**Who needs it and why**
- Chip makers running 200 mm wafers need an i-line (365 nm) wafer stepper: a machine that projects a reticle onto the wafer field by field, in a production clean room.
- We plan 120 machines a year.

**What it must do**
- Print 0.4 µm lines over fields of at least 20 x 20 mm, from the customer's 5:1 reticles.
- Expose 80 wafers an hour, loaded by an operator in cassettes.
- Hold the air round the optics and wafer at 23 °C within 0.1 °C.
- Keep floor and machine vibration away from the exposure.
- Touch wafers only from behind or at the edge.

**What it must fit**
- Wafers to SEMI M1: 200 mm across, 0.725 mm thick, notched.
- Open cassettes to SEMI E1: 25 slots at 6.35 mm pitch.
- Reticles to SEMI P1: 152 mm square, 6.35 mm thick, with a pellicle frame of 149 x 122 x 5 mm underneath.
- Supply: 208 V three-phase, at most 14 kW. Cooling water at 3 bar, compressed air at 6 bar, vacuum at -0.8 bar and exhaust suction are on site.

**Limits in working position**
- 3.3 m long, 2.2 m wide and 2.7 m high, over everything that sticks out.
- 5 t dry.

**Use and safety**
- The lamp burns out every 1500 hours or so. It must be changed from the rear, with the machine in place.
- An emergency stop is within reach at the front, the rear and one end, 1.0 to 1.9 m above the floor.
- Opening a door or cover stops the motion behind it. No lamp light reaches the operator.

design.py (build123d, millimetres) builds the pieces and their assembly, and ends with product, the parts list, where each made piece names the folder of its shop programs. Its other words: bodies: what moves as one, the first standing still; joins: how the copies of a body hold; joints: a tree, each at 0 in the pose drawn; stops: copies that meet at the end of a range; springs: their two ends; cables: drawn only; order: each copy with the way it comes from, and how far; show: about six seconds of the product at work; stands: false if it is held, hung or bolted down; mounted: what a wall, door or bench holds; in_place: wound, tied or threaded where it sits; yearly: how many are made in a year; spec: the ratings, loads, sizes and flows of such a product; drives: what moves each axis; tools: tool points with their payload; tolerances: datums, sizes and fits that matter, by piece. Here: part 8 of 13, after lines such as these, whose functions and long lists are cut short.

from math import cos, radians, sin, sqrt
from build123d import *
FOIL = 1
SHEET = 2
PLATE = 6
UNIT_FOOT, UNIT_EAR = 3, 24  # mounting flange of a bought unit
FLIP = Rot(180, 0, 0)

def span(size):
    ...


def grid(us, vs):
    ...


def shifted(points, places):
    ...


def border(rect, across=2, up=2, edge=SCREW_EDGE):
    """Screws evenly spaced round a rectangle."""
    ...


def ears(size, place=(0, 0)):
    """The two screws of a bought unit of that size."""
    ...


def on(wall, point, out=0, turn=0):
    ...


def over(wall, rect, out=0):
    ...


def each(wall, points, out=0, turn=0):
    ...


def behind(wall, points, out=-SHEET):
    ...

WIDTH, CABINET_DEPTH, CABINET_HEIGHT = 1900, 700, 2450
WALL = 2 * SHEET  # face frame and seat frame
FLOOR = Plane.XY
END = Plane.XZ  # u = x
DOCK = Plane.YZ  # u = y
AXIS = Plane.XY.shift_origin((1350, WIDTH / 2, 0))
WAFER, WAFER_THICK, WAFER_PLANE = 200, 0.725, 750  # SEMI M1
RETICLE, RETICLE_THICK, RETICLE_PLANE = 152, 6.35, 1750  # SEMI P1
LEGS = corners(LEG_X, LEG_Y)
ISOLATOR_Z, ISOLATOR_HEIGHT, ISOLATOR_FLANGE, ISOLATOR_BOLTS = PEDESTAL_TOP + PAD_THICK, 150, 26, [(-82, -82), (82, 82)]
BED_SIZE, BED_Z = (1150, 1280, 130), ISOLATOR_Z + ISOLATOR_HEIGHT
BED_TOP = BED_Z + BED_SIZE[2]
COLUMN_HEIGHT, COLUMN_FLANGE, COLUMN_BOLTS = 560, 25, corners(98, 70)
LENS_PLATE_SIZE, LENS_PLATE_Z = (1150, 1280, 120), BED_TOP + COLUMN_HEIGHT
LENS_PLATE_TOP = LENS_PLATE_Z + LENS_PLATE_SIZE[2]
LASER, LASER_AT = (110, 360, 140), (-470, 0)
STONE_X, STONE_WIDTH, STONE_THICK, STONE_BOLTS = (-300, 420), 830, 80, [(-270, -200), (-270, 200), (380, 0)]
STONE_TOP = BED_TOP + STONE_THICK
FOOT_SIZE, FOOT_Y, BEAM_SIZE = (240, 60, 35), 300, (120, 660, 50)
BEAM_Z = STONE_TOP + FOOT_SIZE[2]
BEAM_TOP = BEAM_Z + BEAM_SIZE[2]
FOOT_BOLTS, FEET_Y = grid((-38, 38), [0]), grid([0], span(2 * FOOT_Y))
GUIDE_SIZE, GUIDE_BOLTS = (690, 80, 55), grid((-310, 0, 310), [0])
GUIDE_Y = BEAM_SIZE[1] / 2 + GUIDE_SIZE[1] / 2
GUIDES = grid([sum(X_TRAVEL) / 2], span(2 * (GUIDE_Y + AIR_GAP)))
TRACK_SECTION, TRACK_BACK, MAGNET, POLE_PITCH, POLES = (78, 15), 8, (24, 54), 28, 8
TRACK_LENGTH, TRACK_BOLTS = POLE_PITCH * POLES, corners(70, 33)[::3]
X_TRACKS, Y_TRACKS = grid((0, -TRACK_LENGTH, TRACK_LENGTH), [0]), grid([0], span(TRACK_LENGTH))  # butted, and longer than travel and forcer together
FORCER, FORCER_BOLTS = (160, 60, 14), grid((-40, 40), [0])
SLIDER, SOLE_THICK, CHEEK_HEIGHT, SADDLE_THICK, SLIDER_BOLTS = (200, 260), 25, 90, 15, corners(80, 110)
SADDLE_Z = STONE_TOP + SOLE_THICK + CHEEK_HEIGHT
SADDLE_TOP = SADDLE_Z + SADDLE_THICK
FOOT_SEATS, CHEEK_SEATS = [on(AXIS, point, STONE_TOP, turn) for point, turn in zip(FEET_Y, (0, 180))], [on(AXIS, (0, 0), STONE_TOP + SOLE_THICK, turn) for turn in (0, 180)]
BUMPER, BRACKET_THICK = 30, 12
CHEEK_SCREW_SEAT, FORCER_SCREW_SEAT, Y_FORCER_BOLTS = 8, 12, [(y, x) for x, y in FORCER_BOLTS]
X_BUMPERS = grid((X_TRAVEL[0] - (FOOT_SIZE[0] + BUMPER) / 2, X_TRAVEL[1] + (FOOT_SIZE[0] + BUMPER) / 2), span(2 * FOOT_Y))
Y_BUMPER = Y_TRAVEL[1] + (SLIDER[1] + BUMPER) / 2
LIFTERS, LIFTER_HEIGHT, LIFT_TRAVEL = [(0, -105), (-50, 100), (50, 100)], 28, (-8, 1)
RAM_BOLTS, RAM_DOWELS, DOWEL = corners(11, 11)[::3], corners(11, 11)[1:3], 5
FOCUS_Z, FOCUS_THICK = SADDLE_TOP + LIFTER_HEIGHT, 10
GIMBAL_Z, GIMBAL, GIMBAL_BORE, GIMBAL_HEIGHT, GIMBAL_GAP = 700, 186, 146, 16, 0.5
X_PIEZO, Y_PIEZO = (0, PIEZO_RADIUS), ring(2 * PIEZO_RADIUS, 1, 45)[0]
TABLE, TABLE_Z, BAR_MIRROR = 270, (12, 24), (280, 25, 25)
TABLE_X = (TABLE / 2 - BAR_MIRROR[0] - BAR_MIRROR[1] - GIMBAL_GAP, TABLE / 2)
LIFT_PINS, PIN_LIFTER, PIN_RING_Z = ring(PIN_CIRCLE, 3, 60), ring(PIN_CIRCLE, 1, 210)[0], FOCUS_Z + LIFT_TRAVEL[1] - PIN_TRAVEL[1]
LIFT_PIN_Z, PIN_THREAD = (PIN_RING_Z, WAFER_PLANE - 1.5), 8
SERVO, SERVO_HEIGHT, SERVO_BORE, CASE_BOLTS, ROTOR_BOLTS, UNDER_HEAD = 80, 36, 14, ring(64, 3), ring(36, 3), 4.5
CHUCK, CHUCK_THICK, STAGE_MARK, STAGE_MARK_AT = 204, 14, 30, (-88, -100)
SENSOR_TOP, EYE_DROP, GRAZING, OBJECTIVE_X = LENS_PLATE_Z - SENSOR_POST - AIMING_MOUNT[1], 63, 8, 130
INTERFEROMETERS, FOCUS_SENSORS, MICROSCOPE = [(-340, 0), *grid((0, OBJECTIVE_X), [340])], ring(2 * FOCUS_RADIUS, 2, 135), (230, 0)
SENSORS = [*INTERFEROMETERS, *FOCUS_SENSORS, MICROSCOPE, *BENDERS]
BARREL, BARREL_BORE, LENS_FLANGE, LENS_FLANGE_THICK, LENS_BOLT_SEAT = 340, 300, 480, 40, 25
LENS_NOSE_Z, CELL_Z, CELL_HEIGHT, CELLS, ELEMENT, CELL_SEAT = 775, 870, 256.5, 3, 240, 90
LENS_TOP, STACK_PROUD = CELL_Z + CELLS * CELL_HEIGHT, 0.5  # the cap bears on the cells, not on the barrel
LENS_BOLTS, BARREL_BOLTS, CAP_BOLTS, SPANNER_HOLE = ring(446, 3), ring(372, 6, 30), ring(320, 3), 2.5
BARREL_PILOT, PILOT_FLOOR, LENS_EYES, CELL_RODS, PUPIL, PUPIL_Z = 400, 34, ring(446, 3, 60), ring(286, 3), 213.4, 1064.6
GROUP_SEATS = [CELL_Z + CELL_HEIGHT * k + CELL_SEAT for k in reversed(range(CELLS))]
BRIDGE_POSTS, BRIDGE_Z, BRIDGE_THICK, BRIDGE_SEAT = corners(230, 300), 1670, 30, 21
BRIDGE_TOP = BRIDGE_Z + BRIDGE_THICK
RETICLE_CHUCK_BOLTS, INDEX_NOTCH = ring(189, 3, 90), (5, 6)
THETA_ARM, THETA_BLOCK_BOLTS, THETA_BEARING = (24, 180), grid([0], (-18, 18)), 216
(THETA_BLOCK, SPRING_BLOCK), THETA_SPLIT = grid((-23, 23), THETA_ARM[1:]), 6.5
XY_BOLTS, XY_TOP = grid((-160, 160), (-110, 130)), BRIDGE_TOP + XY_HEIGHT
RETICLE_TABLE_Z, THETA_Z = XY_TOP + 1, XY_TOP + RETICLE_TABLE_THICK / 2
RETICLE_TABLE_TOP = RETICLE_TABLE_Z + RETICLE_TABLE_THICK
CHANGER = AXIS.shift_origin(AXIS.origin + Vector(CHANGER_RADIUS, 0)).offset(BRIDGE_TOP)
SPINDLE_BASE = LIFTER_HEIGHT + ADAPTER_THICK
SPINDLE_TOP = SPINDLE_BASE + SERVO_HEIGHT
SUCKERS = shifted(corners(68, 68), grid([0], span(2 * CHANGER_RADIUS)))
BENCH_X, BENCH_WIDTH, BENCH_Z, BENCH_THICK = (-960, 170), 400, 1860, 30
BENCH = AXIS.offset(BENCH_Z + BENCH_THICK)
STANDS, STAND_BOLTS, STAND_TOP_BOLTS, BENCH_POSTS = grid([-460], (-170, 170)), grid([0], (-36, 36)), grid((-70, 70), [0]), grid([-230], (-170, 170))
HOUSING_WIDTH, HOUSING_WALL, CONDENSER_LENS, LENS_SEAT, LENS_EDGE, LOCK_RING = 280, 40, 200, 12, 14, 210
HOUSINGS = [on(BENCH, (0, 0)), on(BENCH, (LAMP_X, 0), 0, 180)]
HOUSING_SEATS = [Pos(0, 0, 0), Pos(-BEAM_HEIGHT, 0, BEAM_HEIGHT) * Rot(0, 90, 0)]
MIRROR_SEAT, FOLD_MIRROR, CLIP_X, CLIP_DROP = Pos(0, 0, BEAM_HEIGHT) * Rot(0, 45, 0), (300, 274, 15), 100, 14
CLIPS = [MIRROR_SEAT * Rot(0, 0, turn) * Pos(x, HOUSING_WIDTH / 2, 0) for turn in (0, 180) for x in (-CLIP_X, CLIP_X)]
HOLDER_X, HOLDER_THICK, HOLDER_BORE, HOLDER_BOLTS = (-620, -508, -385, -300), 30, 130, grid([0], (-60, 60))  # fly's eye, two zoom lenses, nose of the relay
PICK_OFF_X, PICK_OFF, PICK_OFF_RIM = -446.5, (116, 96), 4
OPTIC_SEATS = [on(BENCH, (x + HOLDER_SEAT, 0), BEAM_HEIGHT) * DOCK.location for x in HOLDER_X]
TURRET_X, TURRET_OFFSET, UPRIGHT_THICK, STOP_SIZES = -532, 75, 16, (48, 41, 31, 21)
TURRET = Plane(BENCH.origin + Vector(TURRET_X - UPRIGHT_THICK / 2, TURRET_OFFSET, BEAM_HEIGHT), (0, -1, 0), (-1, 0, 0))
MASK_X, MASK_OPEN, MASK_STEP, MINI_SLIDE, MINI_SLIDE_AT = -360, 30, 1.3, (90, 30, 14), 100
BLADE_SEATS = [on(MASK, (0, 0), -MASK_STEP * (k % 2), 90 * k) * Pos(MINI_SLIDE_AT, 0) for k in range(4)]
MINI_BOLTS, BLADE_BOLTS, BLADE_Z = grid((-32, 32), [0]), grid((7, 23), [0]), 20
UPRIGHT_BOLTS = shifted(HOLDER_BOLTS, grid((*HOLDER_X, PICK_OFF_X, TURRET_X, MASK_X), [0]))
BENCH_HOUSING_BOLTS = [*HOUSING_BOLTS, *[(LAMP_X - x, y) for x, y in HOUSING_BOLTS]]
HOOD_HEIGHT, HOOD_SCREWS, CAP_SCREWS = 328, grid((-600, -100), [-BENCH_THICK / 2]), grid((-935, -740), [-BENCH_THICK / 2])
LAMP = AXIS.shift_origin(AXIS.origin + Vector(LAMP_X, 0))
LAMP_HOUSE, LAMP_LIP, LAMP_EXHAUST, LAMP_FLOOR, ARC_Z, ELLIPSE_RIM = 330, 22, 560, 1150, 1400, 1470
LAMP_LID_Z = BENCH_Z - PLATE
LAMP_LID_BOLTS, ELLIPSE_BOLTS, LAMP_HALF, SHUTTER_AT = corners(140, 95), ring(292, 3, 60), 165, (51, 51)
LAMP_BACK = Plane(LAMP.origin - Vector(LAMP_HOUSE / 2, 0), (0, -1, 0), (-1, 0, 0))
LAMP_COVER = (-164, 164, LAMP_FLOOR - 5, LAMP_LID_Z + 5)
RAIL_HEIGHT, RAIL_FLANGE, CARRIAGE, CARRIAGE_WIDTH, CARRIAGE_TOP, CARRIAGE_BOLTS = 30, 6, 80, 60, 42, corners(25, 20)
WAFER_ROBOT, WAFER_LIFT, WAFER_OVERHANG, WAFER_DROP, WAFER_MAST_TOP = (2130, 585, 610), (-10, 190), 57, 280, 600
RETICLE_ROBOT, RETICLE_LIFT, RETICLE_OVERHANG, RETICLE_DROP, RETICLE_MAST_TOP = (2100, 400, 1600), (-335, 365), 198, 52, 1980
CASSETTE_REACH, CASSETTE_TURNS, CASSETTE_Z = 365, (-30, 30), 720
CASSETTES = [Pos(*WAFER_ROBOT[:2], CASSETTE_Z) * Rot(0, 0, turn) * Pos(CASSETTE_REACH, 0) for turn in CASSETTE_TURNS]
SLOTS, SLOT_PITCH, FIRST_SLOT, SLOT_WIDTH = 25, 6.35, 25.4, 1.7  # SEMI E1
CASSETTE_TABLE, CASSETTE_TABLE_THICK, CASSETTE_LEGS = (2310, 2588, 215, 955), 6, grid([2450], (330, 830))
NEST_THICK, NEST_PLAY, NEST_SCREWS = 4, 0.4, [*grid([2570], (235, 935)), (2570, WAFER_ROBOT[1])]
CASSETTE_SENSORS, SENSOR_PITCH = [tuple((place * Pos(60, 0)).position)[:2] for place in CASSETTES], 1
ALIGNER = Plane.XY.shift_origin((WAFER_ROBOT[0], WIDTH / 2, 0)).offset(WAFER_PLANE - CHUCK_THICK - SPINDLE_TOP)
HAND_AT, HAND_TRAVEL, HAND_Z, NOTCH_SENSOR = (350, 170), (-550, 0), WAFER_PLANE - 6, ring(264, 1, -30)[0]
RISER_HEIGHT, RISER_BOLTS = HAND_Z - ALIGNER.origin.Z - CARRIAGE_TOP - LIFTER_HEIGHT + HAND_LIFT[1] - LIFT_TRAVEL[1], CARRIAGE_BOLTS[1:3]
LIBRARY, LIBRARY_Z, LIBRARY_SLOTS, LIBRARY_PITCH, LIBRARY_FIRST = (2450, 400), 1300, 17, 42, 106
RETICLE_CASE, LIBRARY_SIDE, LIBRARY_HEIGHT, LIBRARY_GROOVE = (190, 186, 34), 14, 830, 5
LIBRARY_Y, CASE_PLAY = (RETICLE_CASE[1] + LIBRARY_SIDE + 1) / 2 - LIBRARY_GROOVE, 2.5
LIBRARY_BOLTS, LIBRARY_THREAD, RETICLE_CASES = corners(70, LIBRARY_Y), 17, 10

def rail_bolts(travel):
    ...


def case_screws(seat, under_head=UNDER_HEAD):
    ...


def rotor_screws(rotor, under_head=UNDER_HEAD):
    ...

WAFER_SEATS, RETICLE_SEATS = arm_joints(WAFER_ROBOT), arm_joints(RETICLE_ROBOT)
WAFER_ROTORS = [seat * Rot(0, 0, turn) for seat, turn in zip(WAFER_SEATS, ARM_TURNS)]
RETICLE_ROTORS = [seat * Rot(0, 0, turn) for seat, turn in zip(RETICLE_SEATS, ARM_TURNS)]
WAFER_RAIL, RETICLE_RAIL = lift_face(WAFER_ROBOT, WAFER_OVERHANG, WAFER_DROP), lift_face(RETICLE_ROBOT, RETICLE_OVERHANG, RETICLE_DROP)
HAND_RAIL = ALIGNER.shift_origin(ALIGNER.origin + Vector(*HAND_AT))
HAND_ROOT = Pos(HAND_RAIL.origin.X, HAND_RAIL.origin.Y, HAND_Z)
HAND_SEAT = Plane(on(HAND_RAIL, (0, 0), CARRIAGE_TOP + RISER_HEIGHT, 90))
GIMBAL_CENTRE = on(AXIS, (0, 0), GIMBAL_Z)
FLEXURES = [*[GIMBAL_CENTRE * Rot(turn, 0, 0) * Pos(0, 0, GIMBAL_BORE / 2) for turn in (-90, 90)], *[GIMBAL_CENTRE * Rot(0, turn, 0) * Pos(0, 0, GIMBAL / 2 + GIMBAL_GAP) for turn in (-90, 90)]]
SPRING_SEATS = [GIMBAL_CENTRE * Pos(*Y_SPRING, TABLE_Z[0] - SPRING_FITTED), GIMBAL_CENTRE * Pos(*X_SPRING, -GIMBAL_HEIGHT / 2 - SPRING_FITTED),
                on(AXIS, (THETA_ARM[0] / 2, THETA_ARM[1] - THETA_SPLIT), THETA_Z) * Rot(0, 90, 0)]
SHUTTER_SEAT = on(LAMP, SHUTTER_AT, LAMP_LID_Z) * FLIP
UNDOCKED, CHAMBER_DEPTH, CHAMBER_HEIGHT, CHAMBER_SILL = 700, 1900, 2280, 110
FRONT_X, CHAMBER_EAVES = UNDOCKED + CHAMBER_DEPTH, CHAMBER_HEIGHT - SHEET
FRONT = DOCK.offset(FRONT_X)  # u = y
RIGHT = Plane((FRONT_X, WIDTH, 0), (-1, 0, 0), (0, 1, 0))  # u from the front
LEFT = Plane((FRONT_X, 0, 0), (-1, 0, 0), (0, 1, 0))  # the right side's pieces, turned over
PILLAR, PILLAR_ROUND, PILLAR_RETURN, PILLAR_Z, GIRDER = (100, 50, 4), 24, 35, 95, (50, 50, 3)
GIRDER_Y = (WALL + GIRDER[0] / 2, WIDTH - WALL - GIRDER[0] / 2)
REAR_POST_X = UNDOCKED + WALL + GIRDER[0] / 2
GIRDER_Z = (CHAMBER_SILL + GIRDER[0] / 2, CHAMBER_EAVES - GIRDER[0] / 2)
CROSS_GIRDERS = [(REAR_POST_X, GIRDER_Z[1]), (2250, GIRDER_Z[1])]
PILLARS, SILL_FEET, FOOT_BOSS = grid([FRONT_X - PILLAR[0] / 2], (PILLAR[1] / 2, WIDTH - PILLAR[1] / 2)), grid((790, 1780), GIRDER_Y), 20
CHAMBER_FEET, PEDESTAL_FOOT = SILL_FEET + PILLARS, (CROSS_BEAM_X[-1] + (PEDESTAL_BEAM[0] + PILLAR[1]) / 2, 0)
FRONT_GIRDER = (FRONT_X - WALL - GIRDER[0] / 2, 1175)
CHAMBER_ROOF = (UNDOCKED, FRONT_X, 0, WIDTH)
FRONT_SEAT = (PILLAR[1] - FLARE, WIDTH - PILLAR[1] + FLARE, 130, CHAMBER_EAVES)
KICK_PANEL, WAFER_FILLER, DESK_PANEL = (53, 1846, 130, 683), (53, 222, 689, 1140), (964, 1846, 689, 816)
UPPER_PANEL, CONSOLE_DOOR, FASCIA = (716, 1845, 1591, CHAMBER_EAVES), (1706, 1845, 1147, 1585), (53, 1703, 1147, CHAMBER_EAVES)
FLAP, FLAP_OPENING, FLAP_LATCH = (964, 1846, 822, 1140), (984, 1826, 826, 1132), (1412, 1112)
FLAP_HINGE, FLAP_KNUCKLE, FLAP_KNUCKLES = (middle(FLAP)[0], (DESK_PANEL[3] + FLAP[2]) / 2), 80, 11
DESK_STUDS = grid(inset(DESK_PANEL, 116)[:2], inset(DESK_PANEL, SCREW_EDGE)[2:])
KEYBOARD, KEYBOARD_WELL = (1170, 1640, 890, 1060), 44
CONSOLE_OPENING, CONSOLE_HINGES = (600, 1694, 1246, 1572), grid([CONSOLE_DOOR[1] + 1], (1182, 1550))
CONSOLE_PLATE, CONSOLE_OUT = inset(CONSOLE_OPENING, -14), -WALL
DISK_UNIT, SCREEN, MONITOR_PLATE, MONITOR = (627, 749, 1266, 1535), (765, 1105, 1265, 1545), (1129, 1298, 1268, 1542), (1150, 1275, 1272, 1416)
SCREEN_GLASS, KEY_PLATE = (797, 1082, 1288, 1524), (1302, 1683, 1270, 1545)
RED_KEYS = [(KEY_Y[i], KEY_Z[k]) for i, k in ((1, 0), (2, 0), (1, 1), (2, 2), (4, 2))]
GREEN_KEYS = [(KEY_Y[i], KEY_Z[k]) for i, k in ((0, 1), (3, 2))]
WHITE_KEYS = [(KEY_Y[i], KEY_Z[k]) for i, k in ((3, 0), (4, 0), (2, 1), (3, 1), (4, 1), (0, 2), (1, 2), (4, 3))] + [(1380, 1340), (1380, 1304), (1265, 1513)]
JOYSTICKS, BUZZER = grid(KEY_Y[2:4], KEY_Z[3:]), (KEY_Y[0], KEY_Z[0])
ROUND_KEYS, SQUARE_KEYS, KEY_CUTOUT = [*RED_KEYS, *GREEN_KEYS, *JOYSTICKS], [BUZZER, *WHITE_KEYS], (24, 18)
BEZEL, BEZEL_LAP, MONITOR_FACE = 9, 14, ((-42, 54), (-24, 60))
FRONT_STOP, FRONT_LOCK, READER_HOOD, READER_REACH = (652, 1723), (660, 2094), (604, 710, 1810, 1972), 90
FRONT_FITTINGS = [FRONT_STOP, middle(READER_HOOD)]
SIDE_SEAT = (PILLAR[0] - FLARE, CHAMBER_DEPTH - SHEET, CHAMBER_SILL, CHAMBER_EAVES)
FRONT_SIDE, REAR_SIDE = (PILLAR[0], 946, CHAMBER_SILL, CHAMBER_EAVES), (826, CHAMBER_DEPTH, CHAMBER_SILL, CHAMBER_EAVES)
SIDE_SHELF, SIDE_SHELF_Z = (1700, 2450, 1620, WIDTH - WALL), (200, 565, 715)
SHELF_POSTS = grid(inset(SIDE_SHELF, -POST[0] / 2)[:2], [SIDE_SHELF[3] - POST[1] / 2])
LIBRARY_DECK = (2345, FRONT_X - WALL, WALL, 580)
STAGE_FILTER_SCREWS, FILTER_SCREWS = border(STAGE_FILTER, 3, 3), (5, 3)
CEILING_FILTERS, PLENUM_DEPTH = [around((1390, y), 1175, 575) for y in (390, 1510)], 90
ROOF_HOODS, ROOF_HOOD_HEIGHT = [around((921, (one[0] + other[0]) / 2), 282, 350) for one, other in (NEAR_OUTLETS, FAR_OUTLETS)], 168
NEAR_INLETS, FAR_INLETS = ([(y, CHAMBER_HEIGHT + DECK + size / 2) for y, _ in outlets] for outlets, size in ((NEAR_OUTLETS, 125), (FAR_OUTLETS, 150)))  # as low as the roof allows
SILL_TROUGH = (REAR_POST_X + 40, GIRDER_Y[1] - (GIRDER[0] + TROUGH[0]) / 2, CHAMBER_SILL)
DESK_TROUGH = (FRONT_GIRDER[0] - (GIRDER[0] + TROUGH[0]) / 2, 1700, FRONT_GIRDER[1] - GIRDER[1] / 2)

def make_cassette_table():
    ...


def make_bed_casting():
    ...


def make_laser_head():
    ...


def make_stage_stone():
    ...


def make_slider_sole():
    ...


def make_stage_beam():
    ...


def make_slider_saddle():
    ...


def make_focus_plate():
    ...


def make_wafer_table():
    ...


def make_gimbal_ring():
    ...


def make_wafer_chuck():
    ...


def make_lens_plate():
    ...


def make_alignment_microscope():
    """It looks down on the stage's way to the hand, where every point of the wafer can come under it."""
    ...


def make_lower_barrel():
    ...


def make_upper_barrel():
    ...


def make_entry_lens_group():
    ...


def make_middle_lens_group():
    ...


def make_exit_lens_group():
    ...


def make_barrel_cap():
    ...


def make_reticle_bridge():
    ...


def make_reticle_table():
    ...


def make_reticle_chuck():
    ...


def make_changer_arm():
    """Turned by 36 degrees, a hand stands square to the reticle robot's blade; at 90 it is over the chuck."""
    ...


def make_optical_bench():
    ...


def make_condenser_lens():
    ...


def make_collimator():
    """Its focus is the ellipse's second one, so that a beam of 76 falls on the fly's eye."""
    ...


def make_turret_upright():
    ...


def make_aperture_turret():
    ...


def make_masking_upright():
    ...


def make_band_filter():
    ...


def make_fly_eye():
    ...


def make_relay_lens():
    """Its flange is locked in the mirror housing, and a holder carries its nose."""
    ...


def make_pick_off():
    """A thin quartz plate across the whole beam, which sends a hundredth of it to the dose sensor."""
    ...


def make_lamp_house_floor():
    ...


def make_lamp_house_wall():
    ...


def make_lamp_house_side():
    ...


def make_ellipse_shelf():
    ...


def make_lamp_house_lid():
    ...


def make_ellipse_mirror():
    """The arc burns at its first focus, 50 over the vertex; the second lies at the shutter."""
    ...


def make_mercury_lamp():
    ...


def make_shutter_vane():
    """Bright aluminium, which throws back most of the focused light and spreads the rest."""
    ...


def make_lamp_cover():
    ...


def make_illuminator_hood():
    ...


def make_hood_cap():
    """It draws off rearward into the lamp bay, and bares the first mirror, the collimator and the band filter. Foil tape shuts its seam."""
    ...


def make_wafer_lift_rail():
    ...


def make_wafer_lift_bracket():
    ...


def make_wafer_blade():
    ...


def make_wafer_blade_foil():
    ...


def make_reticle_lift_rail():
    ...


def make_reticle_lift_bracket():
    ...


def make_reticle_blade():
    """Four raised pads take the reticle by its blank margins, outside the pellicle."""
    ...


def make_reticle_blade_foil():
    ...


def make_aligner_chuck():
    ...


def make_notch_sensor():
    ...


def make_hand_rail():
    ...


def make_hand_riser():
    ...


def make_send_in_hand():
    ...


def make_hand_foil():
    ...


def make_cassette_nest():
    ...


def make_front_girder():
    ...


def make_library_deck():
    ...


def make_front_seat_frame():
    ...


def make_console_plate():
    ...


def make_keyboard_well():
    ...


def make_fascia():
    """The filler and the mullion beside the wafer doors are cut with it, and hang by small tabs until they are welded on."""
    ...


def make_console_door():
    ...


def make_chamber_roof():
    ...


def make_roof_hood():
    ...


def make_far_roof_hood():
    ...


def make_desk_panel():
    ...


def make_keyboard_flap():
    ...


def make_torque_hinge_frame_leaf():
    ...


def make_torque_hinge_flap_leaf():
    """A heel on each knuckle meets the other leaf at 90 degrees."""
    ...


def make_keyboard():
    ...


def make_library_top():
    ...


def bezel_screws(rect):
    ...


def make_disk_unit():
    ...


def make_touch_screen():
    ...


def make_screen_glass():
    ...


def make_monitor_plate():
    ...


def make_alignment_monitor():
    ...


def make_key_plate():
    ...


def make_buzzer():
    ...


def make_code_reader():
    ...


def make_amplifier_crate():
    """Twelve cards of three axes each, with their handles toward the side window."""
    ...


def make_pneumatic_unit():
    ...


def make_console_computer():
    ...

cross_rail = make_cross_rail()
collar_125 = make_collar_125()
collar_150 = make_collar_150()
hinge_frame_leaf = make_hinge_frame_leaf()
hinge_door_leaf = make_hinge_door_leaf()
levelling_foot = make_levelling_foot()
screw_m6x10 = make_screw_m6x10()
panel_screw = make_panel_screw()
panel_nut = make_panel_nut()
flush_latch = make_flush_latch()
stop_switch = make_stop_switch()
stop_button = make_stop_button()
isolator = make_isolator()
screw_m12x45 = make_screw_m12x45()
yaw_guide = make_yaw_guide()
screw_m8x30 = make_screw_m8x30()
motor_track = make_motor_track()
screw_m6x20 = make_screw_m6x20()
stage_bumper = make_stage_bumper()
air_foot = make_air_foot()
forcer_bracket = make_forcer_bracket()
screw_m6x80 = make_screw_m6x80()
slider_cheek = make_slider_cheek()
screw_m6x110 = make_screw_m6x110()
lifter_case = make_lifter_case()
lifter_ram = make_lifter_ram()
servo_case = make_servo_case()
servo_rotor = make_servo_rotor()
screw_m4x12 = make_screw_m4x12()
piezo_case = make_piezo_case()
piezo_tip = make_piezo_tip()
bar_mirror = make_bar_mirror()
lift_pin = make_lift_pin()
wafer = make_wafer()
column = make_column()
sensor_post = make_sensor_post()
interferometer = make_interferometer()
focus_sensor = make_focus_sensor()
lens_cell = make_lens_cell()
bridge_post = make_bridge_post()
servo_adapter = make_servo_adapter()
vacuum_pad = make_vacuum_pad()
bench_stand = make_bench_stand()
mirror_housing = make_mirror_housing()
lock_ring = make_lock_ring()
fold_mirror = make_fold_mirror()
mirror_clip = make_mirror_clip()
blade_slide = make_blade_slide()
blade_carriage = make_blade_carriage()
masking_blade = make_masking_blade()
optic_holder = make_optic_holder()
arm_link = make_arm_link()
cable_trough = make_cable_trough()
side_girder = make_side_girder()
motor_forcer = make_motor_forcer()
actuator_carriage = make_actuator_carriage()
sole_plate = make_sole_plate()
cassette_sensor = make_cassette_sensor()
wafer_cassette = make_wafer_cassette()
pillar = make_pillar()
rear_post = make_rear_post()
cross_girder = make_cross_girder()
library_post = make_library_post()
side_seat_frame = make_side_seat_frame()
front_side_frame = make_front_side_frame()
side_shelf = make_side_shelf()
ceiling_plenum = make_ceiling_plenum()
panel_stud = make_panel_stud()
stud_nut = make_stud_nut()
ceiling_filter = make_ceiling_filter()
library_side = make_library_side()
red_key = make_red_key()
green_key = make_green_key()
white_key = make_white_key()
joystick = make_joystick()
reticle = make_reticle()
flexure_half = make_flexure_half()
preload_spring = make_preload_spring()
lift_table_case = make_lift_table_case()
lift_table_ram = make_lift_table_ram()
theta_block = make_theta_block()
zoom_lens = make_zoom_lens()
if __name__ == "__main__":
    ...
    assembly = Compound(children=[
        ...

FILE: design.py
        over(FLOOR, CASSETTE_TABLE, CASSETTE_Z) * make_cassette_table(),  # Cassette table-1
        *[place * isolator for place in each(AXIS, LEGS, ISOLATOR_Z)],  # Isolator
        on(AXIS, (0, 0), BED_Z) * make_bed_casting(),  # Bed casting-1
        on(AXIS, LASER_AT, BED_TOP) * make_laser_head(),  # Laser head-1
        *[place * screw_m6x10 for place in each(AXIS, ears(LASER, LASER_AT), BED_TOP + UNIT_FOOT)],  # Screw M6x10
        on(AXIS, (0, 0), BED_TOP) * make_stage_stone(),  # Stage stone-1
        *[place * screw_m12x45 for place in each(AXIS, STONE_BOLTS, BED_TOP + COLUMN_FLANGE)],  # Screw M12x45
        *[place * yaw_guide for place in each(AXIS, GUIDES, STONE_TOP)],  # Yaw guide
        *[place * screw_m8x30 for place in each(AXIS, shifted(GUIDE_BOLTS, GUIDES), STONE_TOP + 15)],  # Screw M8x30
        *[place * motor_track for place in each(AXIS, shifted(GUIDES, X_TRACKS), STONE_TOP + GUIDE_SIZE[2])],  # Motor track
        *[place * screw_m6x20 for place in each(AXIS, shifted(TRACK_BOLTS, GUIDES), STONE_TOP + GUIDE_SIZE[2] + TRACK_BACK)],  # Screw M6x20
        *[place * stage_bumper for place in each(AXIS, X_BUMPERS, STONE_TOP)],  # Stage bumper
        *[seat * air_foot for seat in FOOT_SEATS],  # Air foot
        on(AXIS, (0, 0), STONE_TOP) * make_slider_sole(),  # Slider sole-1
        on(AXIS, (0, 0), BEAM_Z) * make_stage_beam(),  # Stage beam-1
        *[place * motor_track for place in each(AXIS, Y_TRACKS, BEAM_TOP, 90)],  # Motor track
        *[place * motor_forcer for place in each(AXIS, grid([0], span(2 * GUIDE_Y)), BEAM_TOP)],  # Motor forcer
        *[on(AXIS, (0, 0), BEAM_TOP, turn) * Pos(0, FOOT_Y) * forcer_bracket for turn in (180, 0)],  # Forcer bracket
        *[place * screw_m6x80 for place in each(AXIS, shifted(FOOT_BOLTS, FEET_Y), BEAM_TOP + BRACKET_THICK)],  # Screw M6x80
        *[place * screw_m6x20 for place in each(AXIS, shifted(FORCER_BOLTS, grid([0], span(2 * GUIDE_Y))), BEAM_TOP + BRACKET_THICK)],  # Screw M6x20
        *[place * stage_bumper for place in each(AXIS, grid([0], span(2 * Y_BUMPER)), BEAM_TOP + BRACKET_THICK)],  # Stage bumper
        *[seat * slider_cheek for seat in CHEEK_SEATS],  # Slider cheek
        on(AXIS, (0, 0), SADDLE_Z, 90) * motor_forcer,  # Motor forcer-3
        on(AXIS, (0, 0), SADDLE_Z) * make_slider_saddle(),  # Slider saddle-1

        *[place * screw_m6x110 for place in each(AXIS, SLIDER_BOLTS, SADDLE_Z + CHEEK_SCREW_SEAT)],  # Screw M6x110
        *[place * screw_m6x20 for place in each(AXIS, Y_FORCER_BOLTS, SADDLE_Z + FORCER_SCREW_SEAT)],  # Screw M6x20
        *[place * lifter_case for place in each(AXIS, LIFTERS, SADDLE_TOP)],  # Lifter case
        *[place * lifter_ram for place in each(AXIS, LIFTERS, SADDLE_TOP)],  # Lifter ram
        GIMBAL_CENTRE * make_wafer_table(),  # Wafer table-1
        GIMBAL_CENTRE * servo_case,  # Servo case-1
        GIMBAL_CENTRE * servo_rotor,  # Servo rotor-1
        *[place * screw_m4x12 for place in case_screws(GIMBAL_CENTRE)],  # Screw M4x12
        GIMBAL_CENTRE * make_gimbal_ring(),  # Gimbal ring-1
        *[place * flexure_half for place in FLEXURES],  # Flexure half
        *[place * Pos(0, 0, -GIMBAL_GAP) * FLIP * flexure_half for place in FLEXURES],  # Flexure half
        *[place * preload_spring for place in SPRING_SEATS],  # Preload spring
        GIMBAL_CENTRE * Pos(*Y_PIEZO, TABLE_Z[0]) * piezo_case,  # Piezo case-1
        GIMBAL_CENTRE * Pos(*Y_PIEZO, TABLE_Z[0]) * piezo_tip,  # Piezo tip-1
        on(AXIS, (0, 0), FOCUS_Z) * make_focus_plate(),  # Focus plate-1
        GIMBAL_CENTRE * Pos(*X_PIEZO, -GIMBAL_HEIGHT / 2) * piezo_case,  # Piezo case-2
        GIMBAL_CENTRE * Pos(*X_PIEZO, -GIMBAL_HEIGHT / 2) * piezo_tip,  # Piezo tip-2
        *[place * screw_m4x12 for place in each(AXIS, LIFTERS, FOCUS_Z + UNDER_HEAD)],  # Screw M4x12
        GIMBAL_CENTRE * Pos((TABLE - BAR_MIRROR[0]) / 2, BAR_MIRROR[0] / 2, TABLE_Z[1]) * bar_mirror,  # Bar mirror-1
        GIMBAL_CENTRE * Pos(TABLE_X[0], 0, TABLE_Z[1]) * Rot(0, 0, 90) * bar_mirror,  # Bar mirror-2
        *[place * lift_pin for place in each(AXIS, LIFT_PINS, LIFT_PIN_Z[0])],  # Lift pin
        on(AXIS, (0, 0), WAFER_PLANE - CHUCK_THICK) * make_wafer_chuck(),  # Wafer chuck-1
        *[place * screw_m4x12 for place in rotor_screws(GIMBAL_CENTRE)],  # Screw M4x12
        on(AXIS, (0, 0), WAFER_PLANE) * wafer,  # Wafer-1
        *[place * column for place in each(AXIS, LEGS, BED_TOP)],  # Column
        *[place * screw_m12x45 for place in each(AXIS, shifted(COLUMN_BOLTS, LEGS), BED_TOP + COLUMN_FLANGE)],  # Screw M12x45
        on(AXIS, (0, 0), LENS_PLATE_Z) * make_lens_plate(),  # Lens plate-1
        *[place * sensor_post for place in behind(AXIS, SENSORS, LENS_PLATE_Z)],  # Sensor post
        *[on(AXIS, point, SENSOR_TOP, turn) * interferometer for point, turn in zip(INTERFEROMETERS, (0, -90, -90))],  # Interferometer
        *[on(AXIS, point, SENSOR_TOP, turn) * focus_sensor for point, turn in zip(FOCUS_SENSORS, (-45, 135))],  # Focus sensor
        on(AXIS, MICROSCOPE, SENSOR_TOP, 90) * make_alignment_microscope(),  # Alignment microscope-1
        *[place * screw_m12x45 for place in behind(AXIS, shifted(COLUMN_BOLTS, LEGS), LENS_PLATE_Z - COLUMN_FLANGE)],  # Screw M12x45
        on(AXIS, (0, 0), LENS_PLATE_TOP) * make_lower_barrel(),  # Lower barrel-1
        on(AXIS, (0, 0), LENS_PLATE_TOP + PILOT_FLOOR) * make_upper_barrel(),  # Upper barrel-1
        *[place * screw_m8x30 for place in each(AXIS, BARREL_BOLTS, LENS_PLATE_TOP + PILOT_FLOOR + 16)],  # Screw M8x30
        *[on(AXIS, (0, 0), CELL_Z + CELL_HEIGHT * k) * lens_cell for k in range(CELLS)],  # Lens cell
        on(AXIS, (0, 0), GROUP_SEATS[0]) * make_entry_lens_group(),  # Entry lens group-1
        on(AXIS, (0, 0), GROUP_SEATS[1]) * make_middle_lens_group(),  # Middle lens group-1
        on(AXIS, (0, 0), GROUP_SEATS[2]) * make_exit_lens_group(),  # Exit lens group-1
        on(AXIS, (0, 0), LENS_TOP) * make_barrel_cap(),  # Barrel cap-1
        *[place * screw_m6x20 for place in each(AXIS, CAP_BOLTS, LENS_TOP + 8)],  # Screw M6x20
        *[place * screw_m12x45 for place in each(AXIS, LENS_BOLTS, LENS_PLATE_TOP + LENS_BOLT_SEAT)],  # Screw M12x45
        *[place * bridge_post for place in each(AXIS, BRIDGE_POSTS, LENS_PLATE_TOP)],  # Bridge post
        on(AXIS, (0, 0), BRIDGE_Z) * make_reticle_bridge(),  # Reticle bridge-1
        on(AXIS, (0, 0), RETICLE_TABLE_Z) * make_reticle_table(),  # Reticle table-1
        on(AXIS, THETA_BLOCK, XY_TOP) * theta_block,  # Theta block-1
        *[place * screw_m4x12 for place in each(AXIS, shifted(THETA_BLOCK_BOLTS, [THETA_BLOCK]), XY_TOP + UNDER_HEAD)],  # Screw M4x12
        on(AXIS, (-THETA_ARM[0] / 2, THETA_ARM[1] + THETA_SPLIT), THETA_Z) * Rot(0, 90, 0) * piezo_case,  # Piezo case-3
        on(AXIS, (-THETA_ARM[0] / 2, THETA_ARM[1] + THETA_SPLIT), THETA_Z) * Rot(0, 90, 0) * piezo_tip,  # Piezo tip-3
        on(AXIS, (0, 0), RETICLE_TABLE_TOP) * make_reticle_chuck(),  # Reticle chuck-1
        *[place * screw_m4x12 for place in each(AXIS, RETICLE_CHUCK_BOLTS, RETICLE_TABLE_TOP + UNDER_HEAD)],  # Screw M4x12
        on(AXIS, (0, 0), RETICLE_PLANE) * reticle,  # Reticle-1
        CHANGER.location * lift_table_case,  # Lift table case-1
        CHANGER.location * lift_table_ram,  # Lift table ram-1
        on(CHANGER, (0, 0), SPINDLE_BASE) * servo_adapter,  # Servo adapter-1
        on(CHANGER, RAM_BOLTS[0], LIFTER_HEIGHT + UNDER_HEAD) * screw_m4x12,  # Screw M4x12
        on(CHANGER, (0, 0), SPINDLE_BASE) * servo_case,  # Servo case-2
        on(CHANGER, (0, 0), SPINDLE_BASE) * servo_rotor,  # Servo rotor-2
        *[place * screw_m4x12 for place in case_screws(on(CHANGER, (0, 0), SPINDLE_BASE))],  # Screw M4x12
        on(CHANGER, (0, 0), SPINDLE_TOP) * make_changer_arm(),  # Changer arm-1
        *[place * screw_m4x12 for place in rotor_screws(on(CHANGER, (0, 0), SPINDLE_BASE))],  # Screw M4x12
        *[place * vacuum_pad for place in behind(CHANGER, SUCKERS, SPINDLE_TOP)],  # Vacuum pad
        *[place * bench_stand for place in each(AXIS, STANDS, LENS_PLATE_TOP)],  # Bench stand
        *[place * screw_m12x45 for place in each(AXIS, shifted(STAND_BOLTS, STANDS), LENS_PLATE_TOP + COLUMN_FLANGE)],  # Screw M12x45
        *[place * sensor_post for place in each(AXIS, BENCH_POSTS, BRIDGE_TOP)],  # Sensor post
        BENCH.location * make_optical_bench(),  # Optical bench-1
        *[place * mirror_housing for place in HOUSINGS],  # Mirror housing
        *[place * screw_m8x30 for place in behind(BENCH, BENCH_HOUSING_BOLTS, -14)],  # Screw M8x30
        HOUSINGS[0] * HOUSING_SEATS[0] * Pos(0, 0, LENS_SEAT) * make_condenser_lens(),  # Condenser lens-1
        HOUSINGS[0] * HOUSING_SEATS[1] * Pos(0, 0, LENS_SEAT + LENS_EDGE) * FLIP * make_relay_lens(),  # Relay lens-1
        HOUSINGS[1] * HOUSING_SEATS[0] * Pos(0, 0, LENS_SEAT) * make_collimator(),  # Collimator-1
        HOUSINGS[1] * HOUSING_SEATS[1] * Pos(0, 0, LENS_SEAT) * make_band_filter(),  # Band filter-1
        *[housing * seat * Pos(0, 0, LENS_SEAT + LENS_EDGE) * lock_ring for seat in HOUSING_SEATS for housing in HOUSINGS],  # Lock ring
        *[housing * MIRROR_SEAT * fold_mirror for housing in HOUSINGS],  # Fold mirror
        *[housing * clip * mirror_clip for housing in HOUSINGS for clip in CLIPS],  # Mirror clip
        *[housing * clip * Pos(0, SHEET, -CLIP_DROP) * Rot(-90, 0, 0) * panel_screw for housing in HOUSINGS for clip in CLIPS],  # Panel screw
        on(BENCH, (TURRET_X, 0)) * make_turret_upright(),  # Turret upright-1
        TURRET.location * servo_case,  # Servo case-3
        TURRET.location * servo_rotor,  # Servo rotor-3
        *[place * screw_m4x12 for place in case_screws(TURRET.location)],  # Screw M4x12
        on(TURRET, (0, 0), SERVO_HEIGHT) * make_aperture_turret(),  # Aperture turret-1
        *[place * panel_screw for place in rotor_screws(TURRET.location, SHEET)],  # Panel screw
        on(BENCH, (MASK_X, 0)) * make_masking_upright(),  # Masking upright-1
        *[place * blade_slide for place in BLADE_SEATS],  # Blade slide
        *[place * blade_carriage for place in BLADE_SEATS],  # Blade carriage
        *[seat * Pos(0, 0, BLADE_Z) * masking_blade for seat in BLADE_SEATS],  # Masking blade
        *[place * panel_screw for seat in BLADE_SEATS for place in each(Plane(seat), BLADE_BOLTS, BLADE_Z + FOIL)],  # Panel screw
        *[place * screw_m4x12 for seat in BLADE_SEATS for place in behind(Plane(seat), MINI_BOLTS, -UNDER_HEAD)],  # Screw M4x12
        *[place * optic_holder for place in each(BENCH, grid(HOLDER_X, [0]))],  # Optic holder
        OPTIC_SEATS[0] * make_fly_eye(),  # Fly eye-1
        *[seat * zoom_lens for seat in OPTIC_SEATS[1:3]],  # Zoom lens
        on(BENCH, (PICK_OFF_X, 0)) * make_pick_off(),  # Pick off-1
        *[place * screw_m6x20 for place in behind(BENCH, UPRIGHT_BOLTS, -8)],  # Screw M6x20
        on(LAMP, (0, 0), LAMP_FLOOR) * make_lamp_house_floor(),  # Lamp house floor-1
        on(LAMP, (0, 0), LAMP_FLOOR) * make_lamp_house_wall(),  # Lamp house wall-1
        on(LAMP, (0, 0), LAMP_FLOOR) * make_lamp_house_side(),  # Lamp house side-1
        on(LAMP, (0, 0), ELLIPSE_RIM) * make_ellipse_shelf(),  # Ellipse shelf-1
        on(LAMP, (0, 0), BENCH_Z) * make_lamp_house_lid(),  # Lamp house lid-1
        on(LAMP, (0, 0), ELLIPSE_RIM) * make_ellipse_mirror(),  # Ellipse mirror-1
        *[place * screw_m6x10 for place in each(LAMP, ELLIPSE_BOLTS, ELLIPSE_RIM + UNIT_FOOT)],  # Screw M6x10
        on(LAMP, (0, 0), ARC_Z) * make_mercury_lamp(),  # Mercury lamp-1
        SHUTTER_SEAT * servo_case,  # Servo case-4
        SHUTTER_SEAT * servo_rotor,  # Servo rotor-4
        *[place * panel_screw for place in behind(Plane(SHUTTER_SEAT), CASE_BOLTS)],  # Panel screw
        SHUTTER_SEAT * Pos(0, 0, SERVO_HEIGHT) * make_shutter_vane(),  # Shutter vane-1
        *[place * panel_screw for place in rotor_screws(SHUTTER_SEAT, FOIL)],  # Panel screw
        *[place * screw_m6x20 for place in behind(LAMP, LAMP_LID_BOLTS, LAMP_LID_Z)],  # Screw M6x20
        over(LAMP_BACK, LAMP_COVER, SHEET) * make_lamp_cover(),  # Lamp cover-1
        *[place * panel_screw for place in each(LAMP_BACK, border(LAMP_COVER), SHEET)],  # Panel screw
        *[place * screw_m8x30 for place in each(BENCH, [*shifted(STAND_TOP_BOLTS, STANDS), *BENCH_POSTS], -16)],  # Screw M8x30
        BENCH.location * make_illuminator_hood(),  # Illuminator hood-1
        BENCH.location * make_hood_cap(),  # Hood cap-1
        *[on(BENCH, (x, side * (BENCH_WIDTH / 2 + SHEET)), z) * Rot(-90 * side, 0, 0) * panel_screw for side in (-1, 1) for x, z in HOOD_SCREWS],  # Panel screw
        WAFER_RAIL.location * make_wafer_lift_rail(),  # Wafer lift rail-1
        WAFER_RAIL.location * actuator_carriage,  # Actuator carriage-1
        *[place * screw_m6x20 for place in each(WAFER_RAIL, rail_bolts(WAFER_LIFT), RAIL_FLANGE)],  # Screw M6x20
        WAFER_SEATS[0] * make_wafer_lift_bracket(),  # Wafer lift bracket-1
        WAFER_SEATS[0] * servo_case,  # Servo case-5
        WAFER_ROTORS[0] * servo_rotor,  # Servo rotor-5
        *[place * screw_m4x12 for place in case_screws(WAFER_SEATS[0])],  # Screw M4x12
        WAFER_ROTORS[0] * Pos(0, 0, SERVO_HEIGHT) * arm_link,  # Arm link-1
        *[place * screw_m4x12 for place in rotor_screws(WAFER_ROTORS[0])],  # Screw M4x12
        WAFER_SEATS[1] * servo_case,  # Servo case-6
        WAFER_ROTORS[1] * servo_rotor,  # Servo rotor-6
        *[place * screw_m4x12 for place in case_screws(WAFER_SEATS[1])],  # Screw M4x12
        WAFER_ROTORS[1] * Pos(0, 0, SERVO_HEIGHT) * arm_link,  # Arm link-2
        *[place * screw_m4x12 for place in rotor_screws(WAFER_ROTORS[1])],  # Screw M4x12
        WAFER_SEATS[2] * servo_case,  # Servo case-7
        WAFER_ROTORS[2] * servo_rotor,  # Servo rotor-7
        *[place * screw_m4x12 for place in case_screws(WAFER_SEATS[2])],  # Screw M4x12
        WAFER_ROTORS[2] * Pos(0, 0, SERVO_HEIGHT) * make_wafer_blade(),  # Wafer blade-1
        WAFER_ROTORS[2] * Pos(0, 0, SERVO_HEIGHT) * make_wafer_blade_foil(),  # Wafer blade foil-1
        *[place * screw_m4x12 for place in rotor_screws(WAFER_ROTORS[2])],  # Screw M4x12
        *[place * screw_m6x20 for place in each(WAFER_RAIL, CARRIAGE_BOLTS, CARRIAGE_TOP + BRACKET_THICK)],  # Screw M6x20
        RETICLE_RAIL.location * make_reticle_lift_rail(),  # Reticle lift rail-1
        RETICLE_RAIL.location * actuator_carriage,  # Actuator carriage-2
        *[place * screw_m6x20 for place in each(RETICLE_RAIL, rail_bolts(RETICLE_LIFT), RAIL_FLANGE)],  # Screw M6x20
        RETICLE_SEATS[0] * make_reticle_lift_bracket(),  # Reticle lift bracket-1
        RETICLE_SEATS[0] * servo_case,  # Servo case-8
        RETICLE_ROTORS[0] * servo_rotor,  # Servo rotor-8
        *[place * screw_m4x12 for place in case_screws(RETICLE_SEATS[0])],  # Screw M4x12
        RETICLE_ROTORS[0] * Pos(0, 0, SERVO_HEIGHT) * arm_link,  # Arm link-3
        *[place * screw_m4x12 for place in rotor_screws(RETICLE_ROTORS[0])],  # Screw M4x12
        RETICLE_SEATS[1] * servo_case,  # Servo case-9
        RETICLE_ROTORS[1] * servo_rotor,  # Servo rotor-9
        *[place * screw_m4x12 for place in case_screws(RETICLE_SEATS[1])],  # Screw M4x12
        RETICLE_ROTORS[1] * Pos(0, 0, SERVO_HEIGHT) * arm_link,  # Arm link-4
        *[place * screw_m4x12 for place in rotor_screws(RETICLE_ROTORS[1])],  # Screw M4x12
        RETICLE_SEATS[2] * servo_case,  # Servo case-10
        RETICLE_ROTORS[2] * servo_rotor,  # Servo rotor-10
        *[place * screw_m4x12 for place in case_screws(RETICLE_SEATS[2])],  # Screw M4x12
        RETICLE_ROTORS[2] * Pos(0, 0, SERVO_HEIGHT) * make_reticle_blade(),  # Reticle blade-1
        RETICLE_ROTORS[2] * Pos(0, 0, SERVO_HEIGHT) * make_reticle_blade_foil(),  # Reticle blade foil-1
        *[place * screw_m4x12 for place in rotor_screws(RETICLE_ROTORS[2])],  # Screw M4x12
        *[place * screw_m6x20 for place in each(RETICLE_RAIL, CARRIAGE_BOLTS, CARRIAGE_TOP + BRACKET_THICK)],  # Screw M6x20
        ALIGNER.location * lift_table_case,  # Lift table case-2
        ALIGNER.location * lift_table_ram,  # Lift table ram-2
        on(ALIGNER, (0, 0), SPINDLE_BASE) * servo_adapter,  # Servo adapter-2
        on(ALIGNER, RAM_BOLTS[0], LIFTER_HEIGHT + UNDER_HEAD) * screw_m4x12,  # Screw M4x12
        on(ALIGNER, (0, 0), SPINDLE_BASE) * servo_case,  # Servo case-11
        on(ALIGNER, (0, 0), SPINDLE_BASE) * servo_rotor,  # Servo rotor-11
        *[place * screw_m4x12 for place in case_screws(on(ALIGNER, (0, 0), SPINDLE_BASE))],  # Screw M4x12
        on(ALIGNER, (0, 0), SPINDLE_TOP) * make_aligner_chuck(),  # Aligner chuck-1
        *[place * screw_m4x12 for place in rotor_screws(on(ALIGNER, (0, 0), SPINDLE_BASE))],  # Screw M4x12
        on(ALIGNER, NOTCH_SENSOR, 0, -30) * make_notch_sensor(),  # Notch sensor-1
        HAND_RAIL.location * make_hand_rail(),  # Hand rail-1
        HAND_RAIL.location * actuator_carriage,  # Actuator carriage-3
        *[place * screw_m6x20 for place in each(HAND_RAIL, rail_bolts(HAND_TRAVEL), RAIL_FLANGE)],  # Screw M6x20
        on(HAND_RAIL, (0, 0), CARRIAGE_TOP) * make_hand_riser(),  # Hand riser-1
        HAND_SEAT.location * lift_table_case,  # Lift table case-3
        HAND_ROOT * Pos(0, 0, -LIFTER_HEIGHT) * lift_table_ram,  # Lift table ram-3
        Pos(ALIGNER.origin.X, ALIGNER.origin.Y, HAND_Z) * make_send_in_hand(),  # Send in hand-1
        Pos(ALIGNER.origin.X, ALIGNER.origin.Y, HAND_Z) * make_hand_foil(),  # Hand foil-1
        *[place * screw_m6x20 for place in each(HAND_RAIL, RISER_BOLTS, CARRIAGE_TOP + BRACKET_THICK)],  # Screw M6x20
        HAND_ROOT * Pos(*RAM_BOLTS[0], UNDER_HEAD) * screw_m4x12,  # Screw M4x12
        over(FLOOR, CASSETTE_TABLE, CASSETTE_Z + NEST_THICK) * make_cassette_nest(),  # Cassette nest-1
        *[place * screw_m4x12 for place in each(FLOOR, NEST_SCREWS, CASSETTE_Z + NEST_THICK)],  # Screw M4x12
        *[place * cassette_sensor for place in each(FLOOR, CASSETTE_SENSORS, CASSETTE_Z)],  # Cassette sensor
        *[place * wafer_cassette for place in CASSETTES],  # Wafer cassette
        *[CASSETTES[1] * Pos(0, 0, FIRST_SLOT + SLOT_PITCH * k - SLOT_WIDTH / 2) * wafer for k in (12, 24)],  # Wafer
        *[on(FLOOR, point, (PILLAR_Z + CHAMBER_EAVES) / 2) * Rot(turn, 0, 0) * pillar for point, turn in zip(PILLARS, (180, 0))],  # Pillar
        *[place * side_girder for place in each(DOCK, grid(GIRDER_Y, GIRDER_Z[:1]), REAR_POST_X + GIRDER[0] / 2)],  # Side girder
        *[place * side_girder for place in each(DOCK, grid(GIRDER_Y, GIRDER_Z[1:]), REAR_POST_X + GIRDER[0] / 2)],  # Side girder
        *[place * rear_post for place in each(FLOOR, grid([REAR_POST_X], GIRDER_Y), CHAMBER_SILL)],  # Rear post
        *[place * cross_girder for place in each(END, CROSS_GIRDERS, GIRDER[0] / 2 - GIRDER_Y[1])],  # Cross girder
        on(END, FRONT_GIRDER, PILLAR[1] - WIDTH) * make_front_girder(),  # Front girder-1
        Pos(DESK_TROUGH) * END.location * cable_trough,  # Cable trough-4
        Pos(SILL_TROUGH) * DOCK.location * cable_trough,  # Cable trough-5
        *[place * library_post for place in each(FLOOR, grid(FRONT_GIRDER[:1], (LIBRARY[1] - 140, LIBRARY[1] + 140)), FRONT_GIRDER[1] + GIRDER[1] / 2)],  # Library post
        *[place * sole_plate for place in each(FLOOR, SILL_FEET, CHAMBER_SILL)],  # Sole plate
        *[place * sole_plate for place in each(FLOOR, PILLARS, PILLAR_Z)],  # Sole plate
        over(RIGHT, SIDE_SEAT, -SHEET) * side_seat_frame,  # Side seat frame-1
        over(LEFT, SIDE_SEAT, WALL) * side_seat_frame,  # Side seat frame-2
        over(RIGHT, FRONT_SIDE) * front_side_frame,  # Front side frame-1
        over(LEFT, FRONT_SIDE, SHEET) * front_side_frame,  # Front side frame-2
        *[over(FLOOR, SIDE_SHELF, z) * side_shelf for z in SIDE_SHELF_Z],  # Side shelf
        *[place * cross_rail for place in each(FLOOR, SHELF_POSTS, CHAMBER_SILL + GIRDER[1])],  # Cross rail
        over(FLOOR, LIBRARY_DECK, LIBRARY_Z) * make_library_deck(),  # Library deck-1
        over(FRONT, FRONT_SEAT, -SHEET) * make_front_seat_frame(),  # Front seat frame-1
        over(FRONT, CONSOLE_PLATE, CONSOLE_OUT) * make_console_plate(),  # Console plate-1
        over(FRONT, FLAP_OPENING, -WALL - KEYBOARD_WELL) * FLIP * make_keyboard_well(),  # Keyboard well-1
        over(FRONT, FASCIA) * make_fascia(),  # Fascia-1
        over(FRONT, CONSOLE_DOOR) * make_console_door(),  # Console door-1

        *[place * hinge_frame_leaf for place in each(FRONT, CONSOLE_HINGES, 0, 180)],  # Hinge frame leaf
        *[place * hinge_door_leaf for place in each(FRONT, CONSOLE_HINGES, 0, 180)],  # Hinge door leaf
        over(FLOOR, CHAMBER_ROOF, CHAMBER_HEIGHT) * make_chamber_roof(),  # Chamber roof-1
        *[over(FLOOR, rect, CHAMBER_EAVES - PLENUM_DEPTH) * FLIP * ceiling_plenum for rect in CEILING_FILTERS],  # Ceiling plenum
        over(FLOOR, ROOF_HOODS[0], CHAMBER_HEIGHT + ROOF_HOOD_HEIGHT) * make_roof_hood(),  # Roof hood-1
        *[place * collar_125 for place in behind(DOCK, NEAR_INLETS, ROOF_HOODS[0][0])],  # Collar 125
        over(FLOOR, ROOF_HOODS[1], CHAMBER_HEIGHT + ROOF_HOOD_HEIGHT) * make_far_roof_hood(),  # Far roof hood-1
        *[place * collar_150 for place in behind(DOCK, FAR_INLETS, ROOF_HOODS[1][0])],  # Collar 150
        over(FRONT, DESK_PANEL) * make_desk_panel(),  # Desk panel-1
        *[place * panel_stud for place in behind(FRONT, DESK_STUDS, 0)],  # Panel stud
        over(FRONT, FLAP) * make_keyboard_flap(),  # Keyboard flap-1
        on(FRONT, FLAP_HINGE, 0, 90) * make_torque_hinge_frame_leaf(),  # Torque hinge frame leaf-1
        on(FRONT, FLAP_HINGE, 0, 90) * make_torque_hinge_flap_leaf(),  # Torque hinge flap leaf-1
        on(FRONT, FLAP_LATCH, 0, -90) * flush_latch,  # Flush latch-6
        over(FRONT, KEYBOARD, -SHEET) * FLIP * make_keyboard(),  # Keyboard-1
        *[place * stud_nut for place in behind(FRONT, DESK_STUDS, -WALL)],  # Stud nut
        *[place * levelling_foot for place in each(FLOOR, CHAMBER_FEET)],  # Levelling foot
        *[over(FLOOR, rect, CHAMBER_EAVES - PLENUM_DEPTH) * FLIP * ceiling_filter for rect in CEILING_FILTERS],  # Ceiling filter
        *[place * panel_screw for place in behind(FLOOR, [point for rect in CEILING_FILTERS for point in border(rect, *FILTER_SCREWS)], CHAMBER_EAVES - PLENUM_DEPTH - SHEET)],  # Panel screw
        on(FLOOR, LIBRARY, LIBRARY_Z) * Pos(0, -LIBRARY_Y) * library_side,  # Library side-1
        on(FLOOR, LIBRARY, LIBRARY_Z, 180) * Pos(0, -LIBRARY_Y) * library_side,  # Library side-2
        on(FLOOR, LIBRARY, LIBRARY_Z + LIBRARY_HEIGHT + PLATE) * make_library_top(),  # Library top-1
        *[place * screw_m6x20 for place in each(FLOOR, shifted(LIBRARY_BOLTS, [LIBRARY]), LIBRARY_Z + LIBRARY_HEIGHT + PLATE)],  # Screw M6x20
        *[place * screw_m6x20 for place in behind(FLOOR, shifted(LIBRARY_BOLTS, [LIBRARY]), LIBRARY_Z - PLATE)],  # Screw M6x20
        over(FRONT, DISK_UNIT, CONSOLE_OUT) * make_disk_unit(),  # Disk unit-1
        over(FRONT, SCREEN, CONSOLE_OUT) * make_touch_screen(),  # Touch screen-1
        over(FRONT, SCREEN_GLASS, CONSOLE_OUT + BEZEL - 2) * make_screen_glass(),  # Screen glass-1
        over(FRONT, MONITOR_PLATE, CONSOLE_OUT + SHEET) * make_monitor_plate(),  # Monitor plate-1
        over(FRONT, MONITOR, CONSOLE_OUT + SHEET) * make_alignment_monitor(),  # Alignment monitor-1
        *[place * panel_screw for place in behind(FRONT, [point for rect in (DISK_UNIT, SCREEN, MONITOR) for point in bezel_screws(rect)], CONSOLE_OUT - SHEET)],  # Panel screw
        over(FRONT, KEY_PLATE, CONSOLE_OUT + SHEET) * make_key_plate(),  # Key plate-1
        *[place * red_key for place in each(FRONT, RED_KEYS, CONSOLE_OUT + SHEET)],  # Red key
        *[place * green_key for place in each(FRONT, GREEN_KEYS, CONSOLE_OUT + SHEET)],  # Green key
        *[place * white_key for place in each(FRONT, WHITE_KEYS, CONSOLE_OUT + SHEET)],  # White key
        *[place * joystick for place in each(FRONT, JOYSTICKS, CONSOLE_OUT + SHEET)],  # Joystick
        on(FRONT, BUZZER, CONSOLE_OUT + SHEET) * make_buzzer(),  # Buzzer-1
        *[place * panel_nut for place in behind(FRONT, ROUND_KEYS, CONSOLE_OUT - SHEET)],  # Panel nut
        on(FRONT, FRONT_STOP) * stop_switch,  # Stop switch-3
        on(FRONT, FRONT_STOP) * stop_button,  # Stop button-3
        over(FRONT, READER_HOOD) * make_code_reader(),  # Code reader-1
        *[place * panel_nut for place in behind(FRONT, FRONT_FITTINGS, -WALL)],  # Panel nut
        over(FLOOR, SIDE_SHELF, SIDE_SHELF_Z[0]) * Rot(0, 0, 90) * make_amplifier_crate(),  # Amplifier crate-1
        over(FLOOR, SIDE_SHELF, SIDE_SHELF_Z[1]) * Rot(0, 0, 90) * make_pneumatic_unit(),  # Pneumatic unit-1
        over(FLOOR, SIDE_SHELF, SIDE_SHELF_Z[2]) * Rot(0, 0, 90) * make_console_computer(),  # Console computer-1
